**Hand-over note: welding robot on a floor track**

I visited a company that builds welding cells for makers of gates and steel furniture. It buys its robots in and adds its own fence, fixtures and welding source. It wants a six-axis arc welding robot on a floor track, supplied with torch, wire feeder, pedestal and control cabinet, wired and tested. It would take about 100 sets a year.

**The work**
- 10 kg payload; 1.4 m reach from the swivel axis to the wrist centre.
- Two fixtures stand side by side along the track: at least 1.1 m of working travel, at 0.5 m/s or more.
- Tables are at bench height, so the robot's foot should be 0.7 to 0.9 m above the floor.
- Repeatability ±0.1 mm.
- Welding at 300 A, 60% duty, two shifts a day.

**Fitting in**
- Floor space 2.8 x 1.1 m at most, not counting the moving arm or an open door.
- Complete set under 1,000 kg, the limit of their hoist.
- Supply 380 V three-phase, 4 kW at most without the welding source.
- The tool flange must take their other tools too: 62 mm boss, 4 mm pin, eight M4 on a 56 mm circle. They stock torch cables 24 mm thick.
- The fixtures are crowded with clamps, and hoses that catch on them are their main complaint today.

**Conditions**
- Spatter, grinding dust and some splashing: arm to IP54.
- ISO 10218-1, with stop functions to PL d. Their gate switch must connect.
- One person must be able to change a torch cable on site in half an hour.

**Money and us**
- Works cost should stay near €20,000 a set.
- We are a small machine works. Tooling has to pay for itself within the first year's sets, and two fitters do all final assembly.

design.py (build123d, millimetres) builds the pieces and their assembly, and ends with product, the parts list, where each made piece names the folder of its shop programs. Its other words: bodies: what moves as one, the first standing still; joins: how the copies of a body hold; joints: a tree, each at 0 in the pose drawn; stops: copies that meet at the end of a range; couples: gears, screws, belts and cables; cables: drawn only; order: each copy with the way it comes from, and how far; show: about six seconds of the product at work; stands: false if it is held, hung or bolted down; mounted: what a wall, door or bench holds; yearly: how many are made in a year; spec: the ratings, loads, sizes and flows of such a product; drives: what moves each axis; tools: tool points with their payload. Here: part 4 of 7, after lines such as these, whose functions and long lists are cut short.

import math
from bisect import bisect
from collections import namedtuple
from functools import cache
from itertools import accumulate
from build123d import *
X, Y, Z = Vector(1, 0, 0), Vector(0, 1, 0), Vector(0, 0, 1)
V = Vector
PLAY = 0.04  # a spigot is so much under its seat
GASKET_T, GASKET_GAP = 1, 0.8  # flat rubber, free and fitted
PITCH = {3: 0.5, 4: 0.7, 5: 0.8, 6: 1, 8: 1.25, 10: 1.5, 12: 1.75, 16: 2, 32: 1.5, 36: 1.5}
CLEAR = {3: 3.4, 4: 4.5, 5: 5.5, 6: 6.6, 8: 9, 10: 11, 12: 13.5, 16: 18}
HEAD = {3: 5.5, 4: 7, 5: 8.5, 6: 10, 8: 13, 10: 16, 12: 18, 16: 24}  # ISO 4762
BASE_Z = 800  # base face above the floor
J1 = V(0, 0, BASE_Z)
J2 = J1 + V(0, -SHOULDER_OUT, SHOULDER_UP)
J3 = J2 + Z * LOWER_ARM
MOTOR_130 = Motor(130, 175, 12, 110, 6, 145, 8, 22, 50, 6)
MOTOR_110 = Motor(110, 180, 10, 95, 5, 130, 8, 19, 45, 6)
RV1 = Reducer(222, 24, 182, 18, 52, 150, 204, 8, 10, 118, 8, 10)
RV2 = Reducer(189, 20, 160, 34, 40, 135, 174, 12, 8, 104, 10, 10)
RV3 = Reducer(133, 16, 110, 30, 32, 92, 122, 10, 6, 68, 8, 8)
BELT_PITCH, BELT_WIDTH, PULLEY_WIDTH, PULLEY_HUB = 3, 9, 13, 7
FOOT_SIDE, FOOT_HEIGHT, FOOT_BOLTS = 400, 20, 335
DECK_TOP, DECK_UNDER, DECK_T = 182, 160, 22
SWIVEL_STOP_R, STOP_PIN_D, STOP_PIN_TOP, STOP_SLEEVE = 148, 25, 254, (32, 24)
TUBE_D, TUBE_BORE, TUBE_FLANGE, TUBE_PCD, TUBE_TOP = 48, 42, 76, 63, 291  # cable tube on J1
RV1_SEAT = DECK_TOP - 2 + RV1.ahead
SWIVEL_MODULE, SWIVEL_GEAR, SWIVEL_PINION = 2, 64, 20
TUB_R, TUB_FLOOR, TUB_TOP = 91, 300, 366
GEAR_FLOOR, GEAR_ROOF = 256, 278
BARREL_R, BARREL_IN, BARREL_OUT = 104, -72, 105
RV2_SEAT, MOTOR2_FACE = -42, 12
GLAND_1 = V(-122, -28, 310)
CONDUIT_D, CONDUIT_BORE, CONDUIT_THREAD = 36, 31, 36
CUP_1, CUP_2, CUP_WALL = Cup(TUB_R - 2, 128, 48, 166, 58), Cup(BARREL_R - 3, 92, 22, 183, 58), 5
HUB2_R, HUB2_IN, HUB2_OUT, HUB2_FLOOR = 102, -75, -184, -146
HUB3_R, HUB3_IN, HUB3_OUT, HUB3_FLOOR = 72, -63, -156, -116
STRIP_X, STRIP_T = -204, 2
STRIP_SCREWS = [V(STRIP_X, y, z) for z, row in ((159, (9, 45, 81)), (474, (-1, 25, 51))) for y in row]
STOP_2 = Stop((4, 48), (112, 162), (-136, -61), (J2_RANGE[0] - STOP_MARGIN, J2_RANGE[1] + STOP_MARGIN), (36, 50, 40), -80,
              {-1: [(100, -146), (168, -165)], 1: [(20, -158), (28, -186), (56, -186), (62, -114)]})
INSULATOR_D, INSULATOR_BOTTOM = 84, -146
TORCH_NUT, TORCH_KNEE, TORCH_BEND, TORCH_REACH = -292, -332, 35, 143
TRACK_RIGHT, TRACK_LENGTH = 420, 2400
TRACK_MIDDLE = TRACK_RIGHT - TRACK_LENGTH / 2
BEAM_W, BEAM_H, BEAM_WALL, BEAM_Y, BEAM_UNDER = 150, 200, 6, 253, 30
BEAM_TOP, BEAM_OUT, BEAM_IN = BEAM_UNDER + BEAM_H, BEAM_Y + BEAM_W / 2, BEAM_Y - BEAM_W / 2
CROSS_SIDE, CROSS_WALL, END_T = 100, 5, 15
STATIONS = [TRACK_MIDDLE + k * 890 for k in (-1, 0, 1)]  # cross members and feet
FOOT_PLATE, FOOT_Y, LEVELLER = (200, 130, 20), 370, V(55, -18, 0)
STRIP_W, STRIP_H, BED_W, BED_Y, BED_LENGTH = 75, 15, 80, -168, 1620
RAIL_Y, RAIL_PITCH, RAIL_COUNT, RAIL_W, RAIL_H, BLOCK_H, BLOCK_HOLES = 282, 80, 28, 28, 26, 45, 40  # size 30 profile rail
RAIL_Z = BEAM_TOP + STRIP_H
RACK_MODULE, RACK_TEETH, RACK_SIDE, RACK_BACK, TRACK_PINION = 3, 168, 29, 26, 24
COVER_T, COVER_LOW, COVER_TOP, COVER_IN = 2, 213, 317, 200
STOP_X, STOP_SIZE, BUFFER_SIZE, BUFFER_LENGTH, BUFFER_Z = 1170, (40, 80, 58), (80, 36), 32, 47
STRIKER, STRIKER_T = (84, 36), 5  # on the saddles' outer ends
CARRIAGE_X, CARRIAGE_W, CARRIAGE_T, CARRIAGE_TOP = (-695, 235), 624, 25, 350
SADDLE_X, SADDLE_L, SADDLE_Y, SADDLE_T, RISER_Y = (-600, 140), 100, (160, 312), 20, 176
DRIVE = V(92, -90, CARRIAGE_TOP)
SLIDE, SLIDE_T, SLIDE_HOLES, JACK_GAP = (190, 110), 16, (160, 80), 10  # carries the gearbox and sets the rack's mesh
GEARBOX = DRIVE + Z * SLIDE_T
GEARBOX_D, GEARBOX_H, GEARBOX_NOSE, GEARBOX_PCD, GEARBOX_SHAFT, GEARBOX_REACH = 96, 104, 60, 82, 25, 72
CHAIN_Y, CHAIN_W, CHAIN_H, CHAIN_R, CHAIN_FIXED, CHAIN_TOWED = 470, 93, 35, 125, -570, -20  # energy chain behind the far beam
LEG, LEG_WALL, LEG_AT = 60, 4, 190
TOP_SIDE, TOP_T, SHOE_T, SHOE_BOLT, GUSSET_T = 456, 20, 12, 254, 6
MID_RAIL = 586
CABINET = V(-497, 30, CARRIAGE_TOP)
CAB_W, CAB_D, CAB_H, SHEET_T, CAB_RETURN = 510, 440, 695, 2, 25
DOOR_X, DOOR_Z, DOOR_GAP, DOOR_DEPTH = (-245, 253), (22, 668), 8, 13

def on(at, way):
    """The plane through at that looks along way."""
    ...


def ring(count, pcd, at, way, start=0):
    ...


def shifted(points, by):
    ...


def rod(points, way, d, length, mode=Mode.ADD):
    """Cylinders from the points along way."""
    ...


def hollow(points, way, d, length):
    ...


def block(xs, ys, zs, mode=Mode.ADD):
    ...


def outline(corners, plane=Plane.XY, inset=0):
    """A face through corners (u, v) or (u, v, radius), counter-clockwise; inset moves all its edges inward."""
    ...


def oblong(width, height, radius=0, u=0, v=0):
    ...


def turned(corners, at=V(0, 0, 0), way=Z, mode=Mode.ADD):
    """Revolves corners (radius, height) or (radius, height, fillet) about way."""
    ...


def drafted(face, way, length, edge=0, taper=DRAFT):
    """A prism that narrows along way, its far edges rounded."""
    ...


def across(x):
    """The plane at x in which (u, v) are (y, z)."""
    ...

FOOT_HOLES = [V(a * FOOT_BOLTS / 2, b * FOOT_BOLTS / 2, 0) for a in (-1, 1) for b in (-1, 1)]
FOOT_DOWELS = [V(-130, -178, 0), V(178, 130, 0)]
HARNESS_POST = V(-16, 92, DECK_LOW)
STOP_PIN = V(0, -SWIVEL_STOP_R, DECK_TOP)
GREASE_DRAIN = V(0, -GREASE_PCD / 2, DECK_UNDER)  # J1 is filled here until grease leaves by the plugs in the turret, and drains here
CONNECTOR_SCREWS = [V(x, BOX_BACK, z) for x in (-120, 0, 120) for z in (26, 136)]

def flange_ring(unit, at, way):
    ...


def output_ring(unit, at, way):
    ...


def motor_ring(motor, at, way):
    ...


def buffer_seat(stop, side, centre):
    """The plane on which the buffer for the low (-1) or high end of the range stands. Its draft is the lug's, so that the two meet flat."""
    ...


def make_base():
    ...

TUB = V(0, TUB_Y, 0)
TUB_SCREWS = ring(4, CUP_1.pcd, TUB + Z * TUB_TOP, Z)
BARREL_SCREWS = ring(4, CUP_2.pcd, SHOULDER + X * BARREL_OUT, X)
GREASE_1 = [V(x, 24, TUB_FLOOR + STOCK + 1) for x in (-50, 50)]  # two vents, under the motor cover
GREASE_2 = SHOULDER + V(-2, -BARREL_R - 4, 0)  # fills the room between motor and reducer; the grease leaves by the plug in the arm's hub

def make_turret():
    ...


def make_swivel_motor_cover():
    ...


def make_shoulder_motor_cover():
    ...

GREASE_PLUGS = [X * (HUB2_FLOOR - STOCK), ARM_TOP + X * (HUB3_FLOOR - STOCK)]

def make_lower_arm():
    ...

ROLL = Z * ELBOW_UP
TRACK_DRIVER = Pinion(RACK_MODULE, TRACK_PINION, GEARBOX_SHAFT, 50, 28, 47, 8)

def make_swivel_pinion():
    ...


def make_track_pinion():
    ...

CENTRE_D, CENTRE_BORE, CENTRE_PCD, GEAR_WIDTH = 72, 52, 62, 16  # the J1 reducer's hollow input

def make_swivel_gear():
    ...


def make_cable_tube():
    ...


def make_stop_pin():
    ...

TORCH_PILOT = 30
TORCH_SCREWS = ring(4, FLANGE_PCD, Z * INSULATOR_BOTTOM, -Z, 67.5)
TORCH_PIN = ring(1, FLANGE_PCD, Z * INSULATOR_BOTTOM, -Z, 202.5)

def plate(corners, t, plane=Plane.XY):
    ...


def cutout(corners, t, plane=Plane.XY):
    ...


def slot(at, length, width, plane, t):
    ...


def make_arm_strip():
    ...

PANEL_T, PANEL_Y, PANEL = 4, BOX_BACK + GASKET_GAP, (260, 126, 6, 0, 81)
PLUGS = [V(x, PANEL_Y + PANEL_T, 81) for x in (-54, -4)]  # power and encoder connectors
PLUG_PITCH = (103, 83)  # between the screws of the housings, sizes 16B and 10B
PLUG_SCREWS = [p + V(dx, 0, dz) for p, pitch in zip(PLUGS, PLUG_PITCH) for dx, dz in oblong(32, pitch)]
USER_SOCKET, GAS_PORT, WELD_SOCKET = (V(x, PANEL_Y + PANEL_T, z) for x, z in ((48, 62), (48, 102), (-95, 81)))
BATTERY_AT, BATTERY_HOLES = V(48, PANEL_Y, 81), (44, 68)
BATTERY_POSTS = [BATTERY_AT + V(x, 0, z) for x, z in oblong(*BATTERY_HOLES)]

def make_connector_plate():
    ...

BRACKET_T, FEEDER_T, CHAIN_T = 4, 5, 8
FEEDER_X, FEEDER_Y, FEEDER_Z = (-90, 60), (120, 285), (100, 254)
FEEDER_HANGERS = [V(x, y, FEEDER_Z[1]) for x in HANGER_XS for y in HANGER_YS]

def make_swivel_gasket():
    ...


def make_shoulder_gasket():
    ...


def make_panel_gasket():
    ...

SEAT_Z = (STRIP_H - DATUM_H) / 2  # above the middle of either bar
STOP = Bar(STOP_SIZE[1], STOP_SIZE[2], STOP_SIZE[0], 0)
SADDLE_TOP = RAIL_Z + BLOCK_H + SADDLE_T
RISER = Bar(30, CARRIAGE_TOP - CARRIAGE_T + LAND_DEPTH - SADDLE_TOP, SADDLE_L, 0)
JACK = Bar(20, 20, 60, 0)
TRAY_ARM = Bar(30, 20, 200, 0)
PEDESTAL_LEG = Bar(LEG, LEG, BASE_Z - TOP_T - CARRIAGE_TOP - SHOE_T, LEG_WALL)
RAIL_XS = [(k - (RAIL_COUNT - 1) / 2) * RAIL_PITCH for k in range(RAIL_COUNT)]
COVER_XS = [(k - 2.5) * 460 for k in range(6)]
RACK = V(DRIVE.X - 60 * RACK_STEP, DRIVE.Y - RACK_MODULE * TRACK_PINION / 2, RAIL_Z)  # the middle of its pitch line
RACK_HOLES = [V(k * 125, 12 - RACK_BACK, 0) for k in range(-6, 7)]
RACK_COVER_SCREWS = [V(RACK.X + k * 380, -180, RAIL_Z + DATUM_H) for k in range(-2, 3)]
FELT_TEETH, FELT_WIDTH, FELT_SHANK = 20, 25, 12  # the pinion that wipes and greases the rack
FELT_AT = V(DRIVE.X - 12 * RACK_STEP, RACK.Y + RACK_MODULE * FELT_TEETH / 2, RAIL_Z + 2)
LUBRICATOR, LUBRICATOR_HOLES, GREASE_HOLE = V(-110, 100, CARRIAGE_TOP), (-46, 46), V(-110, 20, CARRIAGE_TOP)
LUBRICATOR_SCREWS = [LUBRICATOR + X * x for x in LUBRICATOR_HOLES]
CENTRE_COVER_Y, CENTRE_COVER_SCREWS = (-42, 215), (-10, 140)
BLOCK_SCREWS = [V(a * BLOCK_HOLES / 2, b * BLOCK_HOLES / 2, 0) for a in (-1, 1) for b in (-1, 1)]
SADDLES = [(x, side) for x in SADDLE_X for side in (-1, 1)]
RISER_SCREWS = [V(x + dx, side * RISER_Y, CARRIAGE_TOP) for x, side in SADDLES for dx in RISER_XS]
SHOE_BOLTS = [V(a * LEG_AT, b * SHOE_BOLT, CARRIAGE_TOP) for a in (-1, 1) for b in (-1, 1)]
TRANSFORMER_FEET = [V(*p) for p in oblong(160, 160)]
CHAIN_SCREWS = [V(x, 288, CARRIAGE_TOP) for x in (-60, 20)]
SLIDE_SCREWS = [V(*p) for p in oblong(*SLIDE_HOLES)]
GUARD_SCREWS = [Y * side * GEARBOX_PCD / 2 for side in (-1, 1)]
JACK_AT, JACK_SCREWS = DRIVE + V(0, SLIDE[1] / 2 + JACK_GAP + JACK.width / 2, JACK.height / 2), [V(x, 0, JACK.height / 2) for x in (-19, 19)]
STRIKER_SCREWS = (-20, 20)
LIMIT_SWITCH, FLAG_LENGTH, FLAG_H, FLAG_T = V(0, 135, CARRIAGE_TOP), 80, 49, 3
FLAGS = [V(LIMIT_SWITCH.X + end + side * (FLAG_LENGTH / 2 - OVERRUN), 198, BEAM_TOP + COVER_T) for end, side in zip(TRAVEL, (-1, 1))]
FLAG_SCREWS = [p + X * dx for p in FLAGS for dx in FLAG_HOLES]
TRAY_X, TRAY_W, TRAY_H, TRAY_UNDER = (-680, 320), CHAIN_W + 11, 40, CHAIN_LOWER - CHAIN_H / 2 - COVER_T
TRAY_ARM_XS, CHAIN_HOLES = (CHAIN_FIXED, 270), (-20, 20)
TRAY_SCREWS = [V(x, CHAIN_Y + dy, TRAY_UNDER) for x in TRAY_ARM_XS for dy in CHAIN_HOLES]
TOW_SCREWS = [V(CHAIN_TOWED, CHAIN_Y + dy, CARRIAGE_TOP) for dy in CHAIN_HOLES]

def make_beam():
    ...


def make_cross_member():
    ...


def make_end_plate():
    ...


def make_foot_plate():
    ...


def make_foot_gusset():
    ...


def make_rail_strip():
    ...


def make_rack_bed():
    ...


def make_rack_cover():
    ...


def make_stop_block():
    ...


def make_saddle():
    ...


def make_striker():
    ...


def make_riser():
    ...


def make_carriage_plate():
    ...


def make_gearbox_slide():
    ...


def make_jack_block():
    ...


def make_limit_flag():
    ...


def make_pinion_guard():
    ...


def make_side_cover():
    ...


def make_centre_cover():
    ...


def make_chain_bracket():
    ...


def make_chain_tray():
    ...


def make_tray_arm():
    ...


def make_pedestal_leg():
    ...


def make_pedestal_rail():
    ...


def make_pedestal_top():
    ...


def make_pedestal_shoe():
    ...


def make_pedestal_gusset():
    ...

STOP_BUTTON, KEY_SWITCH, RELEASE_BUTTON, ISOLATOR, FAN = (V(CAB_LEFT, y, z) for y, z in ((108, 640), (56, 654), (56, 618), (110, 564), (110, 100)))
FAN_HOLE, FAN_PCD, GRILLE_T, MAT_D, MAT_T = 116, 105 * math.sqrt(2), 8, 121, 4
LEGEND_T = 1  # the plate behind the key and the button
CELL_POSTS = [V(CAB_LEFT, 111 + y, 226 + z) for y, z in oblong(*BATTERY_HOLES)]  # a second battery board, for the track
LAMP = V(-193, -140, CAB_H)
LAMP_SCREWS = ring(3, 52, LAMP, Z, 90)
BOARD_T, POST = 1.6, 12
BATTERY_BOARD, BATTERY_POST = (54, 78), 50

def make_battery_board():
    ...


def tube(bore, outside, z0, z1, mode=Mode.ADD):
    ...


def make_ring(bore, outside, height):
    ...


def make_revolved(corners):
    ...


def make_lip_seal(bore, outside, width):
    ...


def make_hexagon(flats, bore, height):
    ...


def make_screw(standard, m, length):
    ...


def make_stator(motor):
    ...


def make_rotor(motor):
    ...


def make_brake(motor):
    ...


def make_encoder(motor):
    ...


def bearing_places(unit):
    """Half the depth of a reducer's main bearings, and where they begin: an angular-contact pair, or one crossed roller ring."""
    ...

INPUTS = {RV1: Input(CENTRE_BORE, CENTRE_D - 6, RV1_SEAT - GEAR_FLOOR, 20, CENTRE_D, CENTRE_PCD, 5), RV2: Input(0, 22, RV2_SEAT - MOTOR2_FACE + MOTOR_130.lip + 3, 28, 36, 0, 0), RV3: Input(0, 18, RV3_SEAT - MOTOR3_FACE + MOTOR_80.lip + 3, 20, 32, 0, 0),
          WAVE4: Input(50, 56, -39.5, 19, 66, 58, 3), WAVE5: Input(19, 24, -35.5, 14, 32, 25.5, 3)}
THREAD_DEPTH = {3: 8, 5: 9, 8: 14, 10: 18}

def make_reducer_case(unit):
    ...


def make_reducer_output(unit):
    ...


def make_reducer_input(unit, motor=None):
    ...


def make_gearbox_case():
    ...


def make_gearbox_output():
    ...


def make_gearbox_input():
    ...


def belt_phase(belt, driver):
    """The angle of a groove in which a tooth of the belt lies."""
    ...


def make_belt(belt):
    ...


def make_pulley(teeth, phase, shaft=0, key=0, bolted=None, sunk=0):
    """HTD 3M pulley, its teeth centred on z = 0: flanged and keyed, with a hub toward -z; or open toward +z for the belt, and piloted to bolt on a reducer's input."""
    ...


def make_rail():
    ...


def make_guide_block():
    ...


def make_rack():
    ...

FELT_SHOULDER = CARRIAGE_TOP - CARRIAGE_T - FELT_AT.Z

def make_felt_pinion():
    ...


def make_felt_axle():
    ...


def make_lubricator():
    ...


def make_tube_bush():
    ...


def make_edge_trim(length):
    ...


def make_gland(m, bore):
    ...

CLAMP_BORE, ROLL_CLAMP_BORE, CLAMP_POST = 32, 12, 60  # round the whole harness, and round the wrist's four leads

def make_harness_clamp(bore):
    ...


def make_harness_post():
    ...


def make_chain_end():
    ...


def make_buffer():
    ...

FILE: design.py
BUFFER_PLATE = 4


def make_joint_buffer(size):
    with BuildPart() as pad:  # bonded to a steel plate, on which the screw bears
        plate(oblong(*size[:2], 3), size[2])
        hollow(V(0, 0, 0), Z, CLEAR[6], BUFFER_PLATE)
        hollow(Z * BUFFER_PLATE, Z, HEAD[6] + 1, size[2])
    return pad.part


def make_gate_station():
    with BuildPart() as station:
        add(drafted(outline(oblong(170, 76, 8)), Z, 60, 4))
        turned([(0, 60), (14, 60), (14, 80), (20, 80), (20, 96, 8), (0, 96)], X * -50)  # emergency stop
        rod([V(x, 0, 60) for x in (5, 50)], Z, 29, 12)  # reset and cycle start
    return station.part


def make_heavy_connector(pitch):
    with BuildPart() as plug:  # bulkhead housing with its insert, hood and locking lever
        plate(oblong(43, pitch + 10, 4), 4)
        plate(oblong(33, pitch - 20, 4), 20, Plane.XY.offset(-16))
        add(drafted(outline(oblong(38, pitch - 13, 6), Plane.XY.offset(4)), Z, 56, 5, 3))
        block((-22, 22), (-5, 5), (14, 26))
        hollow([V(*p) for p in oblong(32, pitch)], Z, CLEAR[4], 4)
    return plug.part


FEEDER_GAS, FEEDER_CONTROL, FEEDER_INLET = V(-45, 84, 205), V(-60, 150, FEEDER_Z[0] - 18), V(-76, FEEDER_Y[1], 124)
EURO_FACE, EURO_THREAD, EURO_NUT, EURO_D, EURO_END = 50, 33, (35, 60), 38, -50  # Euro central connector, M33 x 2


def make_feeder_case():
    (x0, x1), (y0, y1), (z0, z1) = FEEDER_X, FEEDER_Y, FEEDER_Z
    with BuildPart() as case:
        plate(oblong(y1 - y0, z1 - z0, 8, (y0 + y1) / 2, (z0 + z1) / 2), x1 - x0, across(x0))
        block((-45, 45), (62, y0), (160, 240))  # four-roll drive plate
        rod(ROLL + Y * EURO_FACE, Y, EURO_THREAD, 12)  # Euro torch socket
        rod(FEEDER_CONTROL, Z, 34, 18)  # control socket
        rod(ROLL + Y * y1, Y, 16, 14)  # coupling for the wire conduit
        for k in range(4):
            slot((235, 135 + 26 * k), 44, 6, across(x0), 2)  # louvres
        hollow(FEEDER_HANGERS, -Z, 6, 16)
        hollow(FEEDER_GAS, X, 12, 12)
        hollow(FEEDER_INLET, -Y, 10, 10)
    return case.part


def make_torch_plug():
    with BuildPart() as plug:  # its body stands in the elbow's hollow, its nut in the open; unscrewed, it draws 22 forward
        turned([(0, EURO_END), (EURO_D / 2 - 4, EURO_END), (EURO_D / 2, EURO_END + 20), (EURO_D / 2, EURO_NUT[0]), (24, EURO_NUT[0], 2), (24, EURO_NUT[1], 2), (EURO_THREAD / 2, EURO_NUT[1]), (EURO_THREAD / 2, EURO_FACE), (0, EURO_FACE)], ROLL, Y)
    return plug.part


def make_feeder_inlet():
    with BuildPart() as inlet:  # push-in elbow on the gas valve
        turned([(0, 0), (12, 0), (12, 20, 5), (0, 20)], FEEDER_INLET, Y)
        rod(FEEDER_INLET + Y * 11, -Z, 14, 26)
        rod(FEEDER_INLET, -Y, 10, 8)
    return inlet.part


def make_feeder_fitting():
    with BuildPart() as fitting:  # takes the gas from the valve to the torch socket
        rod(FEEDER_GAS + X * 10, -X, 12, 44)
        rod(FEEDER_GAS + V(-34, 0, -23), Z, 14, 46)
    return fitting.part


SWITCH_WAY = X.rotate(Axis.Z, -22.5)


def make_torch_sensor():
    top = INSULATOR_BOTTOM
    with BuildPart() as sensor:
        turned([((TORCH_PILOT - PLAY) / 2, top), ((TORCH_PILOT - PLAY) / 2, top + 3), (TORCH_PILOT / 2 - 1, top + 4), (11, top + 4), (11, -232), (21, -232), (22, -229), (22, top - 42), (17, top - 38), (17, top - 22), (21, top - 8), (34, top - 8), (34, top)])
        plate(oblong(22, 18, 4, 24), 30, Plane(Z * -222, SWITCH_WAY, Z))  # switch box, between two screws
        hollow(TORCH_SCREWS, -Z, CLEAR[4], 8)
        hollow(TORCH_PIN, -Z, 4, 7)
    return sensor.part


def make_torch_nut():
    with BuildPart() as nut:
        turned([(0, TORCH_NUT), (15, TORCH_NUT), (18, TORCH_NUT + 3), (18, -270), (15, -268), (15, -254), (0, -254)])
        rod(V(-12, 12, -281), V(-1, 1, 0), 12, 12)  # clamp screw
    return nut.part


TORCH_WAY = V(0, math.sin(math.radians(TORCH_BEND)), -math.cos(math.radians(TORCH_BEND)))
NOZZLE = Z * TORCH_KNEE + TORCH_WAY * 60


def make_torch_neck():
    with BuildPart() as neck:
        with BuildLine() as path:
            FilletPolyline(Z * TORCH_NUT, Z * TORCH_KNEE, NOZZLE, radius=70)
        sweep(Face(Wire.make_circle(9, Plane.XY.offset(TORCH_NUT))), path.wire())
    return neck.part


def make_cabinet_unit(unit):
    w, h = unit.width / 2, unit.height / 2
    with BuildPart() as part:  # its back at z = 0
        plate(oblong(unit.width, unit.height, 3), unit.depth - 12)
        plate(oblong(min(unit.width, 30), unit.height + 28, 3), 2)
        for y0, y1 in ((-h + 4, -h + 24), (h - 24, h - 4)):  # plug-in terminals
            block((4 - w, w - 4), (y0, y1), (unit.depth - 12, unit.depth))
        hollow([V(0, side * (h + 7), 0) for side in (-1, 1)], Z, CLEAR[5], 2)
    return part.part


TRANSFORMER_H = 270


def make_transformer():
    with BuildPart() as transformer:
        plate(oblong(200, 184, 3), 4)
        plate(oblong(300, 64), TRANSFORMER_H - 16)  # core
        for k in (-1, 0, 1):
            plate(oblong(96, 136, 24, 100 * k), 140, Plane.XY.offset(57))  # coils
        plate(oblong(160, 24), TRANSFORMER_H)  # covered terminals
        hollow(TRANSFORMER_FEET, Z, CLEAR[8], 4)
    return transformer.part


def make_foam_strip(length, width, thickness):
    with BuildPart() as strip:  # at its free thickness
        plate(oblong(length, width), thickness)
    return strip.part


BUTTON = [(0, -14), (11, -14), (11, 0), (15, 0), (15, 11, 2), (11, 11), (11, 15, 1), (0, 15)]


def make_contact_block(side, depth):
    with BuildPart() as part:  # screws on the neck of a 22 mm panel device
        plate(oblong(side, side, 3), depth, Plane.XY.offset(-SHEET_T - depth))
        tube(0, 22, -16, 0, Mode.SUBTRACT)
    return part.part


def make_legend_plate():
    up = (KEY_SWITCH.Z - RELEASE_BUTTON.Z) / 2
    with BuildPart() as part:
        plate(oblong(36, 2 * up + 38, 4), LEGEND_T)
        hollow([Y * up, Y * -up], Z, 22.3, LEGEND_T)
    return part.part


def make_key_switch():
    with BuildPart() as switch:  # its key is drawn out
        turned(BUTTON)
        block((-1, 1), (-4.5, 4.5), (5, 15), Mode.SUBTRACT)
    return switch.part


def make_isolator_plate():
    with BuildPart() as part:
        add(drafted(outline(oblong(64, 64, 6)), Z, 16, 2))
        tube(0, 22, -14, 0)
    return part.part

def make_isolator_knob():
    with BuildPart() as knob:
        turned([(0, 16), (28, 16), (27, 26, 2), (0, 26)])
        add(drafted(outline(oblong(14, 60, 5), Plane.XY.offset(26)), Z, 16, 3))
    return knob.part


def make_fan_grille():
    with BuildPart() as grille:
        plate(oblong(126, 126, 5), GRILLE_T)
        hollow(V(0, 0, 0), Z, MAT_D, MAT_T)
        for u in (-1, 1):
            for v in (-1, 1):
                for k in range(5):
                    slot((u * 25, v * (7 + 9 * k)), 36, 5, Plane.XY, GRILLE_T)
        hollow(ring(4, FAN_PCD, V(0, 0, 0), Z, 45), Z, CLEAR[4], GRILLE_T)
    return grille.part


def make_fan():
    with BuildPart() as fan:
        plate(oblong(120, 120, 5), 38)
        tube(50, 114, 0, 38, Mode.SUBTRACT)
        with PolarLocations(41, 7):
            add(Solid.make_box(36, 2, 34, Plane((-18, -1, 2))))
        hollow(ring(4, FAN_PCD, V(0, 0, 0), Z, 45), Z, 4, 12)
    return fan.part


def make_lamp():
    with BuildPart() as lamp:
        turned([(0, 0), (36, 0), (36, 8, 3), (16, 8), (14, 22), (0, 22)])
        rod(V(0, -13, 40), Y, 42, 26)  # folding joint
        turned([(0, 55), (11, 55), (11, 96), (20, 100, 4), (25, 108), (25, 148), (23.5, 148), (23.5, 238, 4), (0, 238)])
        hollow(shifted(LAMP_SCREWS, -LAMP), Z, CLEAR[4], 8)
    return lamp.part


PENDANT, PENDANT_SIZE = CABINET + V(15, -105, CAB_H), (262, 196)


def make_pendant_back():
    with BuildPart() as back:
        add(drafted(outline(oblong(PENDANT_SIZE[0] - 10, PENDANT_SIZE[1] - 10, 42), Plane.XY.offset(40)), -Z, 40, 10, 28))
    return back.part


def make_pendant_front():
    with BuildPart() as front:
        add(drafted(outline(oblong(*PENDANT_SIZE, 40), Plane.XY.offset(40)), Z, 36, 9, 3))
        cutout(oblong(PENDANT_SIZE[0] - 36, PENDANT_SIZE[1] - 36, 22), 3, Plane.XY.offset(73))
        turned([(0, 60), (13, 60), (13, 92), (22, 92), (22, 104, 7), (0, 104)], V(50, 92, 0))  # emergency stop
    return front.part


def make_pendant_face():
    with BuildPart() as face:
        plate(oblong(PENDANT_SIZE[0] - 37, PENDANT_SIZE[1] - 40, 22), 4, Plane.XY.offset(73))
        cutout(oblong(160, 116, 3, 0, 8), 1, Plane.XY.offset(76))  # screen
        for u, v in [(side * 97, 20 * k - 50) for side in (-1, 1) for k in range(6)] + [(20 * k - 70, -65) for k in range(8)]:  # keys
            block((u - 7, u + 7), (v - 6, v + 6), (77, 78.5))
    return face.part


def make_hinge_socket():
    with BuildPart() as half:
        turned([(0, -40), (6, -40, 4), (6, 0), (3, 0), (3, -23), (0, -23)])
        block((3.5, 7.5), (0, 9), (-36, -2))
    return half.part


def make_hinge_sleeve():
    with BuildPart() as half:
        tube(6.1, 12, 0, 36)
        block((4, 8), (-2, 2), (2, 34))
    return half.part


def make_hinge_pin():
    return make_revolved([(0, -22), (2.5, -22), (3, -21), (3, 36.2), (6, 36.2), (6, 40, 3), (0, 40)])


def make_lock_case():
    with BuildPart() as case:  # the door's face at z = 0
        add(drafted(outline(oblong(28, 80, 13)), Z, 6, 2))
        tube(0, 22, -22, 0)
        tube(0, 12.1, -22, 6, Mode.SUBTRACT)
    return case.part


TONGUE = DOOR_GAP + DOOR_DEPTH + SHEET_T  # behind the door's face


def make_lock_handle():
    with BuildPart() as handle:
        tube(0, 12, -TONGUE, 6.1)
        add(drafted(outline(oblong(16, 46, 7, 0, -14), Plane.XY.offset(6.1)), Z, 10, 2))
        plate(oblong(8, 8), 2.8, Plane.XY.offset(-TONGUE - 2.8))
        hollow(Z * (-TONGUE - 3), Z, 5, 12)
    return handle.part


def make_lock_tongue():
    with BuildPart() as tongue:
        plate(oblong(25, 18, 4, 2.5), 3)
        extrude(outline([(-5, 3), (5, 3), (14, -1.5), (12.7, -4.2), (4.3, 0), (-4.3, 0), (-12.7, -4.2), (-14, -1.5)], across(11)), 21, dir=X)  # its flanks are ramps that draw the door into the foam
        cutout(oblong(8.05, 8.05), 3)
    return tongue.part


# ---------------------------------------------------------------- parts list: every piece, where its copies sit, and the body that carries them

Item = namedtuple("Item", "make spec places bodies way travel")
PARTS = {}
BLUE, DARK_BLUE, TRACK_BLUE, ORANGE, BLACK = "#1596d8 paint", "#2f62b0 paint", "#1e8fe0 paint", "#f0701e paint", "#2b2a2c paint"
STEEL, SHEET, CASTING, GEAR_STEEL, ALUMINIUM = "mild steel S235", "steel DC01", "aluminium A356", "case-hardening steel 16MnCr5", "aluminium 6061-T6"
NITRIDING_STEEL = "alloy steel 42CrMo4"
# Lower arm, elbow housing, forearm and wrist body are A356-T6, heat-treated before they are machined, and the covers stay as cast; both are listed as A356


def at(point, way=Z, turn=0):
    return on(point, way).location * Rot(0, 0, turn)


def enter(name, make, spec, body, places, way=None, travel=0):
    places = places if isinstance(places, list) else [places]
    PARTS[name] = Item(make, spec, places, body if isinstance(body, list) else [body] * len(places), way, travel)


def made(name, make, material, finish, body, places):
    enter(name, make, {"folder": name.lower().replace(" ", "_"), "material": material, "finish": finish}, body, places)


def bought(name, make, sold_as, finish, grams, body, places, material="alloy steel", **more):
    enter(name, make, {"bought": sold_as, "finish": finish, "material": material, "grams": grams, **more}, body, places)


def screws(name, m, length, body, points, way, standard="ISO4762", finish="black steel"):
    """Heads bear at points and look along way."""
    ways = way if isinstance(way, list) else [way] * len(points)
    enter(name, lambda: make_screw(standard, m, length), {"bought": f"{standard} M{m}x{length}", "finish": finish}, body, [at(p, w) for p, w in zip(points, ways)], ways, length + 3)


def pins(name, d, length, body, points, way):
    enter(name, lambda: make_revolved([(0, 0), (d / 2 - 0.2, 0), (d / 2, 0.4), (d / 2, length - 0.4), (d / 2 - 0.2, length), (0, length)]), {"bought": f"ISO2338 {d}x{length}"}, body, [at(p, way) for p in points])


def threads(points, way, m, depth, male=False, pitch=None):
    return [{"male": male, "d": m, "pitch": pitch or PITCH[m], "from": list(p), "to": list(p + way * depth)} for p in points]


def spot(place, x=0, y=0, z=0):
    return (place * Pos(x, y, z)).position


def heading(place, x=0, y=0, z=0):
    return spot(place, x, y, z) - place.position


def set_screw(name, m, length, body, place, shaft, key, z):
    """Bears on the key."""
    screws(name, m, length, body, [spot(place, shaft / 2 + 0.4 * key + length, 0, z)], heading(place, x=1), "ISO4026")


def servo(axis, motor, rating, grams, body, point, way, length, turn=0, sockets=0):
    sold_as, place = f"AC servo motor, {motor.frame} mm flange, {rating}, 24 V spring brake, absolute encoder", at(point, way, sockets)
    bought(f"{axis} motor stator", lambda: make_stator(motor), sold_as, "black paint", round(0.55 * grams), body, place)
    bought(f"{axis} motor rotor", lambda: make_rotor(motor), sold_as, "bright steel", round(0.23 * grams), f"{axis} rotor", at(point, way, turn))
    bought(f"{axis} motor brake", lambda: make_brake(motor), sold_as, "black paint", round(0.18 * grams), body, place)
    bought(f"{axis} motor encoder", lambda: make_encoder(motor), sold_as, "black plastic", round(0.04 * grams), body, place, "PBT-GF30")
    screws(f"{axis} motor screw", motor.screw, length, body, motor_ring(motor, point - way * motor.flange, way), -way)


def reducer(axis, unit, sold_as, grams, case, output, shaft, point, way, motor=None):
    place, (size, seats), end = at(point, way), bearing_places(unit), INPUTS[unit]
    bought(f"{axis} reducer case", lambda: make_reducer_case(unit), sold_as, "grey steel", round(0.42 * grams), case, place)
    bought(f"{axis} reducer bearing", lambda: make_ring(unit.output - 2 * size, unit.output + 2 * size, 2 * size), sold_as, "bright steel", round(0.02 * unit.output * (2 * size) ** 2), case, [place * Pos(0, 0, z) for z in seats], "bearing steel")
    bought(f"{axis} reducer seal", lambda: make_lip_seal(unit.output - 0.5, unit.output + 2 * size, 4), sold_as, "black rubber", 10, case, place * Pos(0, 0, unit.ahead - 12), "rubber NBR")
    bought(f"{axis} reducer output", lambda: make_reducer_output(unit), sold_as, "bright steel", round(0.5 * grams), output, place, threads=threads(output_ring(unit, Z * unit.ahead, Z), -Z, unit.out_screw, THREAD_DEPTH[unit.out_screw]))
    taps = {} if motor else {"threads": threads(ring(6, end.pcd, Z * end.back, Z), Z, end.screw, THREAD_DEPTH[end.screw])}
    bought(f"{axis} reducer input", lambda: make_reducer_input(unit, motor), sold_as, "bright steel", round(0.03 * grams), shaft, place, **taps)


def belt_drive(axis, belt, body, centre, toward, way, motor, driven_way, sunk=0, unit=None, hub_out=False):
    """The belt, the motor's pulley (way: as the motor's shaft), and the driven pulley at centre."""
    plane = Plane(centre, toward.normalized(), way)
    length = belt.teeth * BELT_PITCH
    bought(f"{axis} belt", lambda: make_belt(belt), f"timing belt round-tooth 3 mm, 9 wide, endless, {length} long, {belt.teeth} teeth", "black rubber", round(length / 50), body, plane.location, "rubber", flexible=True)
    for name, driver, teeth, facing, carrier in ((f"{axis} motor pulley", 1, belt.driver, -way if hub_out else way, f"{axis} rotor"), (f"{axis} pulley", 0, belt.driven, driven_way, f"{axis} input")):
        middle = centre + plane.x_dir * belt.centres * driver
        groove = on(V(0, 0, 0), facing).to_local_coords(heading(plane.location * Rot(0, 0, belt_phase(belt, driver)), x=1))
        phase, keyed = math.degrees(math.atan2(groove.Y, groove.X)), driver or not unit
        make = lambda teeth=teeth, phase=phase, keyed=keyed: make_pulley(teeth, phase, motor.shaft, motor.key, None if keyed else INPUTS[unit], sunk)
        hub = -(PULLEY_WIDTH + PULLEY_HUB) / 2
        taps = {"threads": threads([V(motor.shaft / 2 + 0.45 * motor.key, 0, hub)], X, 3, 6 - 0.45 * motor.key)} if keyed else {}
        bought(name, make, f"timing pulley HTD 3M, {teeth} teeth, 9 mm belt, " + (f"bore {motor.shaft}, keyway" if keyed else "bolt-on, piloted"), "aluminium", teeth, carrier, at(middle, facing), "aluminium 6061", **taps)
        if keyed:
            set_screw(name + " set screw", 3, 4, carrier, at(middle, facing), motor.shaft, motor.key, hub)
        else:
            screws(name + " screw", 3, 12 if sunk else 20, carrier, ring(6, INPUTS[unit].pcd, middle + facing * (PULLEY_WIDTH / 2 - sunk), facing), facing)


def bearing(name, sold_as, bore, outside, width, grams, inner, outer, places):
    middle = (bore + outside) / 2 - (outside - bore) / 8
    bought(f"{name} inner ring", lambda: make_ring(bore, middle - 0.1, width), sold_as, "bright steel", round(0.35 * grams), inner, places, "bearing steel")
    bought(f"{name} outer ring", lambda: make_ring(middle, outside, width), sold_as, "bright steel", round(0.65 * grams), outer, places, "bearing steel")


def seal(name, bore, outside, width, body, place):
    bought(name, lambda: make_lip_seal(bore, outside, width), f"radial shaft seal {bore} x {outside} x {width}, NBR", "black rubber", round(outside / 6), body, place, "rubber NBR")


def sealing(name, make, body, points, way):
    """Gaskets on the faces at points; each is drawn as deep into the one side as into the other."""
    made(name, make, "rubber", "black rubber", body, [at(p - way * (GASKET_T - GASKET_GAP) / 2, way) for p in points])


def buffers(axis, stop, rating, body, centre):
    seats = [buffer_seat(stop, side, centre) for side in (-1, 1)]
    bought(f"{axis} buffer", lambda: make_joint_buffer(stop.size), "solid polyurethane buffer block {} x {} x {} on a steel plate, {}".format(*stop.size, rating), "#1596d8 plastic", round(math.prod(stop.size) / 500), body, [p.location for p in seats], "TPU")
    screws(f"{axis} buffer screw", 6, 14, body, [p.origin + p.z_dir * BUFFER_PLATE for p in seats], [p.z_dir for p in seats])


def washers(name, m, bore, thickness, body, points, way, finish=BLUE):
    enter(name, lambda: make_ring(bore, 2 * m, thickness), {"bought": f"ISO7089 M{m}", "finish": finish}, body, [at(p, way) for p in points])


def nut(name, sold_as, flats, m, pitch, height, body, places):
    bought(name, lambda: make_hexagon(flats, m, height), sold_as, "nickel", round(flats**2 * height / 300), body, places, "brass", threads=threads([V(0, 0, 0)], Z, m, height, pitch=pitch))


def post(name, m, length, body, points, way):
    bought(name, lambda: make_hexagon({3: 5.5, 6: 10}[m], m, length), f"hexagon standoff M{m} x {length}, female", "zinc steel", m * length // 20 + 1, body, [at(p, way) for p in points], "steel", threads=threads([V(0, 0, 0)], Z, m, length))


# Track frame
MIDDLE, SIDES = X * TRACK_MIDDLE, (Rot(0, 0, 0), Rot(0, 0, 180))  # near side, far side
FEET = [Pos(x, 0, 0) * side * Pos(0, -FOOT_Y, BEAM_UNDER - FOOT_PLATE[2]) for x in STATIONS for side in SIDES]
STOPS = [Pos(TRACK_MIDDLE + end * STOP_X, side * RAIL_Y, RAIL_Z + STOP.height / 2) * Rot(0, 0, 90 - 90 * end) for end in (-1, 1) for side in (-1, 1)]
RAIL_NAME = f"profile rail and carriage 30, standard, {RAIL_COUNT * RAIL_PITCH} long, 38.7 kN"
made("Beam", make_beam, STEEL, TRACK_BLUE, "ground", [Pos(TRACK_MIDDLE, side * BEAM_Y, BEAM_TOP - BEAM_H / 2) for side in (-1, 1)])
made("Cross member", make_cross_member, STEEL, TRACK_BLUE, "ground", [Pos(x, 0, BEAM_TOP - CROSS_SIDE / 2) * Rot(0, 0, 90) for x in STATIONS])
made("End plate", make_end_plate, STEEL, TRACK_BLUE, "ground", [at(V(x, 0, BEAM_TOP - BEAM_H / 2), X) for x in (TRACK_RIGHT, TRACK_RIGHT - TRACK_LENGTH - END_T)])
made("Foot plate", make_foot_plate, STEEL, TRACK_BLUE, "ground", FEET)
made("Foot gusset", make_foot_gusset, STEEL, TRACK_BLUE, "ground", [foot * Plane((END_T / 2, FOOT_Y - BEAM_OUT, FOOT_PLATE[2]), -Y, -X).location for foot in FEET])
made("Rail strip", make_rail_strip, STEEL, TRACK_BLUE, "ground", [Pos(MIDDLE) * side * Pos(0, STRIP_W / 2 - BEAM_OUT, RAIL_Z - SEAT_Z) for side in SIDES])
made("Rack bed", make_rack_bed, STEEL, TRACK_BLUE, "ground", Pos(RACK.X, BED_Y, RAIL_Z - SEAT_Z))
made("Tray arm", make_tray_arm, STEEL, TRACK_BLUE, "ground", [Pos(x, BEAM_OUT + TRAY_ARM.length / 2, TRAY_UNDER - TRAY_ARM.height / 2) * Rot(0, 0, 90) for x in TRAY_ARM_XS])
bought("Levelling foot", lambda: make_revolved([(0, 0), (30, 0), (30, 4), (8, 8), (8, 78), (0, 78)]), "levelling foot M16 x 70, steel pad 60", "black steel", 260, "ground", [foot * Pos(LEVELLER - Z * (BEAM_UNDER - FOOT_PLATE[2])) for foot in FEET], "steel", threads=threads([Z * 9], Z, 16, 69, True))
enter("Levelling nut", lambda: make_hexagon(24, 16, 14.8), {"bought": "ISO4032 M16", "finish": "black steel"}, "ground", [foot * Pos(LEVELLER + Z * FOOT_PLATE[2]) for foot in FEET])
bought("Rail", make_rail, RAIL_NAME, "ground steel", 10000, "ground", [Pos(TRACK_MIDDLE, side * RAIL_Y, RAIL_Z) for side in (-1, 1)], "bearing steel")
screws("Rail screw", 8, 25, "ground", [V(TRACK_MIDDLE + x, side * RAIL_Y, RAIL_Z + RAIL_H - 12) for side in (-1, 1) for x in RAIL_XS], Z)
bought("Rack", make_rack, f"gear rack module 3, 29 x 29, {RACK_TEETH} teeth, hardened and ground", "ground steel", 9200, "ground", Pos(RACK), "steel C45")
screws("Rack screw", 8, 30, "ground", shifted(RACK_HOLES, RACK + Z * (RACK_SIDE - 9)), Z)
made("Rack cover", make_rack_cover, SHEET, ORANGE, "ground", Pos(0, 0, 0))
screws("Rack cover screw", 5, 10, "ground", shifted(RACK_COVER_SCREWS, Z * COVER_T), Z, "ISO7380")
made("Stop block", make_stop_block, STEEL, "blackened steel", "ground", STOPS)
screws("Stop screw", 10, 70, "ground", [spot(stop, 0, y, STOP.height / 2) for stop in STOPS for y in (-16, 16)], Z)
bought("Buffer", make_buffer, "polyurethane buffer block 80 x 36 x 32, 115 J, stud M8", "black rubber", 130, "ground",
       [stop * at(V(-STOP.length / 2, 0, BUFFER_Z - STOP.height / 2), -X) for stop in STOPS], "TPU", threads=threads([V(0, 0, 0)], -Z, 8, 14, True))
made("Centre cover", make_centre_cover, SHEET, ORANGE, "ground", Pos(TRACK_MIDDLE, 0, BEAM_TOP))
screws("Centre cover screw", 5, 8, "ground", [V(x, y, BEAM_TOP + COVER_T) for x in STATIONS for y in CENTRE_COVER_SCREWS], Z, "ISO7380")
made("Side cover", make_side_cover, SHEET, ORANGE, "ground", [Pos(MIDDLE) * side for side in SIDES])
screws("Side cover screw", 5, 10, "ground", [V(TRACK_MIDDLE + x, side * (BEAM_OUT + COVER_T), BEAM_TOP + STRIP_H / 2) for side in (-1, 1) for x in COVER_XS], [Y * side for side in (-1, 1) for _ in COVER_XS], "ISO7380")
made("Limit flag", make_limit_flag, SHEET, "zinc steel", "ground", [Pos(p) for p in FLAGS])
screws("Flag screw", 5, 12, "ground", shifted(FLAG_SCREWS, Z * FLAG_T), Z)
made("Chain tray", make_chain_tray, SHEET, ORANGE, "ground", Pos(0, 0, 0))
bought("Tray edge trim", lambda: make_edge_trim(TRAY_W - 12), "push-on edge clip with a steel core, for 2 mm sheet", "black rubber", 7, "ground", Pos(TRAY_X[0], CHAIN_Y, TRAY_UNDER), "PVC")  # where the cables come in
bought("Chain end", make_chain_end, "end link with strain-relief comb, of an energy chain 25 x 77 inside, radius 125, 1.2 m", "black plastic", 80, ["ground", "carriage"],
       [Pos(CHAIN_FIXED, CHAIN_Y, TRAY_UNDER + COVER_T), at(V(CHAIN_TOWED, CHAIN_Y, CARRIAGE_TOP), -Z)], "PA6-GF30")
screws("Tray screw", 6, 16, "ground", shifted(TRAY_SCREWS[:2], Z * (COVER_T + 3)) + shifted(TRAY_SCREWS[2:], Z * COVER_T), Z, "ISO7380")
GATE_STATION = V(-1500, 560, 0)  # goes on the outside of the fence; its 10 m lead is drawn short
bought("Gate station", make_gate_station, "control station with emergency stop, reset and cycle start, 24 V, and a socket for the gate's two-channel switch", "yellow plastic", 450, "ground", Pos(GATE_STATION), "PC")

# Carriage and track drive
BLOCKS = [V(x, side * RAIL_Y, RAIL_Z) for x, side in SADDLES]
BLOCK_PLACES = [at(p, Z, 180 * (p.X > 0)) for p in BLOCKS]  # their grease fittings look inward
GEARBOX_NAME, TRACK_GEAR = "planetary gearbox 96, 15 to 1, 160 N m, for a 130 mm servo flange", at(GEARBOX - Z * GEARBOX_REACH, -Z)
bought("Guide block", make_guide_block, RAIL_NAME, "ground steel", 880, "carriage", BLOCK_PLACES, "bearing steel", threads=threads(shifted(BLOCK_SCREWS, Z * BLOCK_H), -Z, 8, 10))
made("Saddle", make_saddle, STEEL, "blackened steel", "carriage", [Pos(x, side * sum(SADDLE_Y) / 2, SADDLE_TOP - SADDLE_T / 2) * Rot(0, 0, 90 * side) for x, side in SADDLES])
screws("Saddle screw", 8, 20, "carriage", [V(p.X, p.Y, SADDLE_TOP - 9) + q for p in BLOCKS for q in BLOCK_SCREWS], Z)
STRIKERS = [Plane((x + end * SADDLE_L / 2, side * RAIL_Y, SADDLE_TOP - SADDLE_T / 2), Y * end, X * end).location for (x, side), end in zip(SADDLES, (-1, -1, 1, 1))]
made("Striker", make_striker, STEEL, "blackened steel", "carriage", STRIKERS)
screws("Striker screw", 6, 16, "carriage", [spot(p, x, 0, STRIKER_T) for p in STRIKERS for x in STRIKER_SCREWS], [heading(p, z=1) for p in STRIKERS for _ in STRIKER_SCREWS], "ISO10642")
made("Riser", make_riser, STEEL, "blackened steel", "carriage", [Pos(x, side * RISER_Y, SADDLE_TOP + RISER.height / 2) for x, side in SADDLES])
made("Carriage plate", make_carriage_plate, STEEL, "#4d4530 paint", "carriage", Pos(0, 0, CARRIAGE_TOP))
screws("Riser screw", 10, 55, "carriage", RISER_SCREWS, Z, "ISO10642")
bought("Track gearbox case", make_gearbox_case, GEARBOX_NAME, "aluminium", 3600, "carriage", Pos(GEARBOX), threads=threads(ring(4, GEARBOX_PCD, V(0, 0, 0), Z, 45), Z, 8, 16) + threads(motor_ring(MOTOR_130, Z * GEARBOX_H, Z), -Z, 8, 16))
bought("Track gearbox output", make_gearbox_output, GEARBOX_NAME, "bright steel", 1500, "Track pinion", at(GEARBOX, -Z))
bought("Track gearbox input", make_gearbox_input, GEARBOX_NAME, "bright steel", 300, "Track rotor", Pos(GEARBOX))
made("Pinion guard", make_pinion_guard, SHEET, "zinc steel", "carriage", Pos(DRIVE - Z * CARRIAGE_T))
screws("Guard screw", 5, 10, "carriage", shifted(GUARD_SCREWS, DRIVE - Z * (CARRIAGE_T + COVER_T)), -Z)
made("Gearbox slide", make_gearbox_slide, STEEL, "zinc steel", "carriage", Pos(DRIVE))
screws("Track gearbox screw", 8, 30, "carriage", ring(4, GEARBOX_PCD, DRIVE, Z, 45), -Z)
washers("Slide washer", 10, 10.5, 2, "carriage", shifted(SLIDE_SCREWS, GEARBOX), Z, "zinc steel")
screws("Slide screw", 10, 35, "carriage", shifted(SLIDE_SCREWS, GEARBOX + Z * 2), Z)
made("Jack block", make_jack_block, STEEL, "blackened steel", "carriage", Pos(JACK_AT))
screws("Jack block screw", 8, 35, "carriage", shifted(JACK_SCREWS, JACK_AT), Z)
screws("Mesh screw", 8, 40, "carriage", [DRIVE + V(0, SLIDE[1] / 2 + 40, SLIDE_T / 2)], Y, "ISO4026")
enter("Mesh nut", lambda: make_hexagon(13, 8, 6.8), {"bought": "ISO4032 M8", "finish": "black steel"}, "carriage", at(JACK_AT + V(0, JACK.width / 2, (SLIDE_T - JACK.height) / 2), Y))
made("Track pinion", make_track_pinion, GEAR_STEEL, "bright steel", "Track pinion", TRACK_GEAR)
set_screw("Track pinion set screw", 5, 8, "Track pinion", TRACK_GEAR, GEARBOX_SHAFT, TRACK_DRIVER.key, 10)
servo("Track", MOTOR_130, "2 kW, 7.7 N m, to 4000 rpm", 8600, "carriage", GEARBOX + Z * GEARBOX_H, -Z, 25)
FELT_NAME = f"felt lubricating pinion, module {RACK_MODULE}, {FELT_TEETH} teeth, {FELT_WIDTH} wide, on a hollow axle M10"
bought("Felt pinion", make_felt_pinion, FELT_NAME, "white felt", 25, "Felt pinion", Pos(FELT_AT), "felt")
bought("Felt pinion axle", make_felt_axle, FELT_NAME, "zinc steel", 95, "carriage", Pos(FELT_AT), "steel", threads=threads([Z * FELT_SHOULDER], Z, 10, CARRIAGE_T, True))
bought("Lubricator", make_lubricator, "automatic lubricator with its own battery, cartridge 250 cm3, five metered outlets for 4 mm tube", "grey plastic", 900, "carriage", Pos(LUBRICATOR), "PA6-GF30")
screws("Lubricator screw", 6, 12, "carriage", shifted(LUBRICATOR_SCREWS, Z * 4), Z)
made("Chain bracket", make_chain_bracket, STEEL, ORANGE, "carriage", Pos(0, 0, 0))
screws("Tow screw", 6, 10, "carriage", shifted(TOW_SCREWS, -Z * 3), -Z, "ISO7380")
screws("Chain bracket screw", 8, 25, "carriage", shifted(CHAIN_SCREWS, Z * CHAIN_T), Z)
SWITCH_FACE, SWITCH_LENGTH = LIMIT_SWITCH + Z * (FLAGS[0].Z + FLAG_H + 4 - CARRIAGE_TOP), 90  # 4 above the flags
bought("Limit switch", lambda: make_revolved([(0, 0), (9, 0), (9, SWITCH_LENGTH - 12), (6, SWITCH_LENGTH - 12), (6, SWITCH_LENGTH), (0, SWITCH_LENGTH)]), "inductive safety switch M18 x 1, 24 V, two channels, range 8", "nickel", 110, "carriage", Pos(SWITCH_FACE), "brass",
       threads=threads([Z * 5], Z, 18, SWITCH_LENGTH - 17, True, 1))
nut("Limit switch nut", "panel nut M18 x 1", 24, 18, 1, 4, "carriage", [at(LIMIT_SWITCH), at(LIMIT_SWITCH - Z * CARRIAGE_T, -Z)])

# Pedestal
CORNERS = [(a, b) for a in (-1, 1) for b in (-1, 1)]
SHOE_TOP = CARRIAGE_TOP + SHOE_T
made("Pedestal leg", make_pedestal_leg, STEEL, ORANGE, "carriage", [Pos(a * LEG_AT, b * LEG_AT, SHOE_TOP + PEDESTAL_LEG.length / 2) * Rot(0, 90, 0) for a, b in CORNERS])
made("Pedestal rail", make_pedestal_rail, STEEL, ORANGE, "carriage", [Rot(0, 0, turn) * Pos(0, -LEG_AT, z) for z in (MID_RAIL, BASE_Z - TOP_T - LEG / 2) for turn in (0, 90, 180, 270)])
made("Pedestal top", make_pedestal_top, STEEL, ORANGE, "carriage", Pos(J1))
made("Pedestal shoe", make_pedestal_shoe, STEEL, ORANGE, "carriage", [Plane((a * LEG_AT, b * LEG_AT, SHOE_TOP if a == b else CARRIAGE_TOP), X * a, Z * -a * b).location for a, b in CORNERS])
made("Pedestal gusset", make_pedestal_gusset, STEEL, ORANGE, "carriage", [Plane((a * (LEG_AT + 19) - GUSSET_T / 2 * b, b * (LEG_AT + LEG / 2), SHOE_TOP), Y * b, X * b).location for a, b in CORNERS])
screws("Pedestal bolt", 16, 35, "carriage", shifted(SHOE_BOLTS, Z * SHOE_T), Z)

# Base and J1
PANEL_IN = J1 - Y * BATTERY_POST
made("Base", make_base, "cast iron", BLUE, "carriage", Pos(J1))
pins("Base dowel", 12, 36, "carriage", shifted(FOOT_DOWELS, J1 - Z * 18), Z)
screws("Base bolt", 16, 40, "carriage", shifted(FOOT_HOLES, J1 + Z * (FOOT_HEIGHT + 4)), Z)
made("Cable tube", make_cable_tube, STEEL, "zinc steel", "carriage", Pos(J1 + Z * DECK_UNDER))
bought("Cable tube bush", make_tube_bush, f"push-in end bush {TUBE_BORE} x {TUBE_BORE - 4} with a rounded mouth", "white plastic", 6, "carriage", [at(J1 + Z * (DECK_UNDER - 6), -Z), at(J1 + Z * TUBE_TOP)], "PA6")
screws("Cable tube screw", 5, 20, "carriage", ring(4, TUBE_PCD, J1 + Z * (DECK_UNDER - 6), -Z), -Z)
sealing("Panel gasket", make_panel_gasket, "carriage", [J1 + Y * PANEL_Y], -Y)
made("Connector plate", make_connector_plate, STEEL, BLACK, "carriage", Pos(J1))
screws("Connector plate screw", 5, 12, "carriage", shifted(CONNECTOR_SCREWS, J1 + Y * (GASKET_GAP + PANEL_T)), Y)
bought("Base connector", lambda: make_heavy_connector(PLUG_PITCH[0]), "keyed modular heavy-duty connector, size 16B, crimp contacts: 6 poles 40 A, 20 poles 16 A, 8 poles 10 A and earth, with hood", "grey paint", 450, "carriage", at(J1 + PLUGS[0], Y), "aluminium A380")
bought("Encoder connector", lambda: make_heavy_connector(PLUG_PITCH[1]), "keyed heavy-duty connector, size 10B, crimp contacts: 42 poles 10 A and earth, with hood", "grey paint", 320, "carriage", at(J1 + PLUGS[1], Y), "aluminium A380")
screws("Base connector screw", 4, 8, "carriage", shifted(PLUG_SCREWS, J1 + Y * 4), Y)
for name, sold_as, point in (("User socket", "circular connector M16, 12 crimp contacts 5 A, for the wire feeder and the collision switch", USER_SOCKET), ("Gas port", "push-in bulkhead fitting M16 for gas hose, 8 to 6 mm", GAS_PORT)):
    bought(name, lambda: make_revolved([(4, -14), (8, -14), (8, 0), (10.5, 0), (10.5, 4), (8, 4), (8, 16), (4, 16)]), sold_as, "nickel", 25, "carriage", at(J1 + point, Y), "brass", threads=threads([V(0, 0, 0)], -Z, 16, 14, True, 1))
nut("Bulkhead nut", "panel nut M16 x 1", 19, 16, 1, 4, "carriage", [at(J1 + p - Y * PANEL_T, -Y) for p in (USER_SOCKET, GAS_PORT)])
bought("Welding socket", lambda: make_revolved([(0, -30), (7, -30), (7, -16), (12, -16), (12, 0), (16, 0), (16, 20), (14, 22), (12, 80), (0, 80)]), "insulated bayonet panel socket with plug, 70 mm2, 400 A", "black rubber", 210, "carriage", at(J1 + WELD_SOCKET, Y), "PA6",
       threads=threads([V(0, 0, 0)], -Z, 24, 16, True, 1.5))
nut("Welding socket nut", "panel nut M24 x 1.5", 30, 24, 1.5, 5, "carriage", at(J1 + WELD_SOCKET - Y * PANEL_T, -Y))
CLAMP_AT = J1 + HARNESS_POST - Z * CLAMP_POST  # from here to the turret's gland the harness is free to twist
bought("Harness post", make_harness_post, f"hexagon standoff M6 x {CLAMP_POST}, male and female", "zinc steel", 40, "carriage", Pos(J1 + HARNESS_POST), "steel", threads=threads([V(0, 0, 0)], Z, 6, 10, True) + threads([Z * -CLAMP_POST], Z, 6, 14))
bought("Harness clamp", lambda: make_harness_clamp(CLAMP_BORE), f"rubber-lined P-clip {CLAMP_BORE}", "zinc steel", 30, "carriage", Pos(CLAMP_AT), "steel")
screws("Harness clamp screw", 6, 12, "carriage", [CLAMP_AT - Z * 2], -Z)
post("Battery board post", 3, BATTERY_POST, "carriage", shifted(BATTERY_POSTS, J1), -Y)
screws("Battery post screw", 3, 12, "carriage", shifted(BATTERY_POSTS, J1 + Y * PANEL_T), Y)
CELLS_AT = CABINET + (CELL_POSTS[0] + CELL_POSTS[2]) / 2 + X * (SHEET_T + POST)
made("Battery board", make_battery_board, "FR4", "green", "carriage", [at(BATTERY_AT + PANEL_IN, -Y), at(CELLS_AT, X)])  # for the arm, and in the cabinet for the track
screws("Battery board screw", 3, 6, "carriage", shifted(BATTERY_POSTS, PANEL_IN - Y * BOARD_T), -Y, "ISO7380")
reducer("J1", RV1, "cycloidal reducer, hollow, size 50C, 32.54 to 1, 490 N m", 14600, "turret", "carriage", "J1 input", J1 + Z * RV1_SEAT, -Z)
screws("J1 output screw", 10, 35, "carriage", output_ring(RV1, J1 + Z * DECK_UNDER, -Z), -Z)
screws("J1 case screw", 10, 40, "turret", flange_ring(RV1, J1 + Z * (RV1_SEAT - RV1.flange), -Z), -Z)
made("Swivel gear", make_swivel_gear, GEAR_STEEL, "bright steel", "J1 input", Pos(J1 + Z * GEAR_FLOOR))
screws("Swivel gear screw", 5, 20, "J1 input", ring(6, CENTRE_PCD, J1 + Z * (GEAR_FLOOR + GEAR_WIDTH - 2), Z), Z)
made("Turret", make_turret, "ductile iron", BLUE, "turret", Pos(J1))
made("Stop pin", make_stop_pin, "structural steel S355", "blackened steel", "carriage", Pos(J1 + STOP_PIN))
bought("Stop sleeve", lambda: make_ring(STOP_PIN_D - PLAY, *STOP_SLEEVE), f"polyurethane sleeve {STOP_PIN_D} x {STOP_SLEEVE[0]} x {STOP_SLEEVE[1]}, 92 Shore A", "black rubber", 9, "carriage", at(J1 + V(0, STOP_PIN.Y, STOP_PIN_TOP - 1), -Z), "TPU")
screws("Swivel drain plug", 10, 10, "carriage", [J1 + GREASE_DRAIN], -Z, "ISO4026")
buffers("J2", STOP_2, "55 Shore D, 400 J", "turret", J2)
seal("Cable tube seal", TUBE_D, 62, 8, "turret", at(J1 + Z * (GEAR_ROOF + 9), -Z))
MOTOR1, HALF_TOOTH = J1 + TUB + Z * TUB_FLOOR, 180 / SWIVEL_PINION
SWIVEL_PLACE = at(MOTOR1 - Z * (MOTOR_110.lip + 3), -Z, HALF_TOOTH)

servo("J1", MOTOR_110, "1.5 kW, 5 N m, to 3500 rpm", 6800, "turret", MOTOR1, -Z, 20, HALF_TOOTH)
made("Swivel pinion", make_swivel_pinion, GEAR_STEEL, "bright steel", "J1 rotor", SWIVEL_PLACE)
set_screw("Swivel pinion set screw", 5, 5, "J1 rotor", SWIVEL_PLACE, MOTOR_110.shaft, MOTOR_110.key, 10)
screws("Swivel grease plug", 6, 8, "turret", shifted(GREASE_1, J1 - Z * 2), Z, "ISO4026")
sealing("Swivel gasket", make_swivel_gasket, "turret", [J1 + TUB + Z * TUB_TOP], Z)
made("Swivel motor cover", make_swivel_motor_cover, CASTING, BLUE, "turret", Pos(J1 + TUB + Z * (TUB_TOP + GASKET_GAP)))
screws("Swivel cover screw", 6, 70, "turret", shifted(TUB_SCREWS, J1 + Z * (GASKET_GAP + CUP_1.seat)), Z)
CONDUIT_ENDS = {"threads": threads([V(0, 0, 0)], -Z, CONDUIT_THREAD, 11, True)}
bought("Conduit gland", lambda: make_gland(CONDUIT_THREAD, CONDUIT_BORE), "split conduit gland M36 x 1.5 with cable grip, for 36 mm conduit", "white plastic", 45, "turret", at(J1 + GLAND_1, -X), "PA6", **CONDUIT_ENDS)
screws("Grease plug", 10, 10, "turret", [J1 + GREASE_2 + Y], -Y, "ISO4026")

# J2 and lower arm
reducer("J2", RV2, "cycloidal reducer, size 80N, 129 to 1, 784 N m", 9300, "turret", "lower arm", "J2 rotor", J2 + X * RV2_SEAT, -X, MOTOR_130)
screws("J2 case screw", 8, 35, "turret", flange_ring(RV2, J2 + X * (RV2_SEAT - RV2.flange), -X), -X)
servo("J2", MOTOR_130, "2 kW, 7.7 N m, to 4000 rpm", 8600, "turret", J2 + X * MOTOR2_FACE, -X, 22)
sealing("Shoulder gasket", make_shoulder_gasket, "turret", [J2 + X * BARREL_OUT], X)
made("Shoulder motor cover", make_shoulder_motor_cover, CASTING, BLUE, "turret", at(J2 + X * (BARREL_OUT + GASKET_GAP), X))
screws("Shoulder cover screw", 6, 70, "turret", shifted(BARREL_SCREWS, J1 + X * (GASKET_GAP + CUP_2.seat)), X)
made("Lower arm", make_lower_arm, CASTING, BLUE, "lower arm", Pos(J2))
washers("J2 output washer", 10, 10.5, 2, "lower arm", output_ring(RV2, J2 + X * HUB2_FLOOR, -X), -X)
screws("J2 output screw", 10, 80, "lower arm", output_ring(RV2, J2 + X * (HUB2_FLOOR - 2), -X), -X, finish=BLUE)
washers("J3 output washer", 8, 8.4, 1.6, "lower arm", output_ring(RV3, J3 + X * HUB3_FLOOR, -X), -X)
screws("J3 output screw", 8, 60, "lower arm", output_ring(RV3, J3 + X * (HUB3_FLOOR - 1.6), -X), -X, finish=BLUE)
screws("Hub plug", 8, 10, "lower arm", shifted(GREASE_PLUGS, J2), -X, "ISO4026", BLUE)
made("Arm strip", make_arm_strip, "aluminium 5052-H32", DARK_BLUE, "lower arm", Pos(J2))
screws("Arm strip screw", 5, 10, "lower arm", shifted(STRIP_SCREWS, J2 - X * STRIP_T), -X, "ISO7380", "stainless steel")
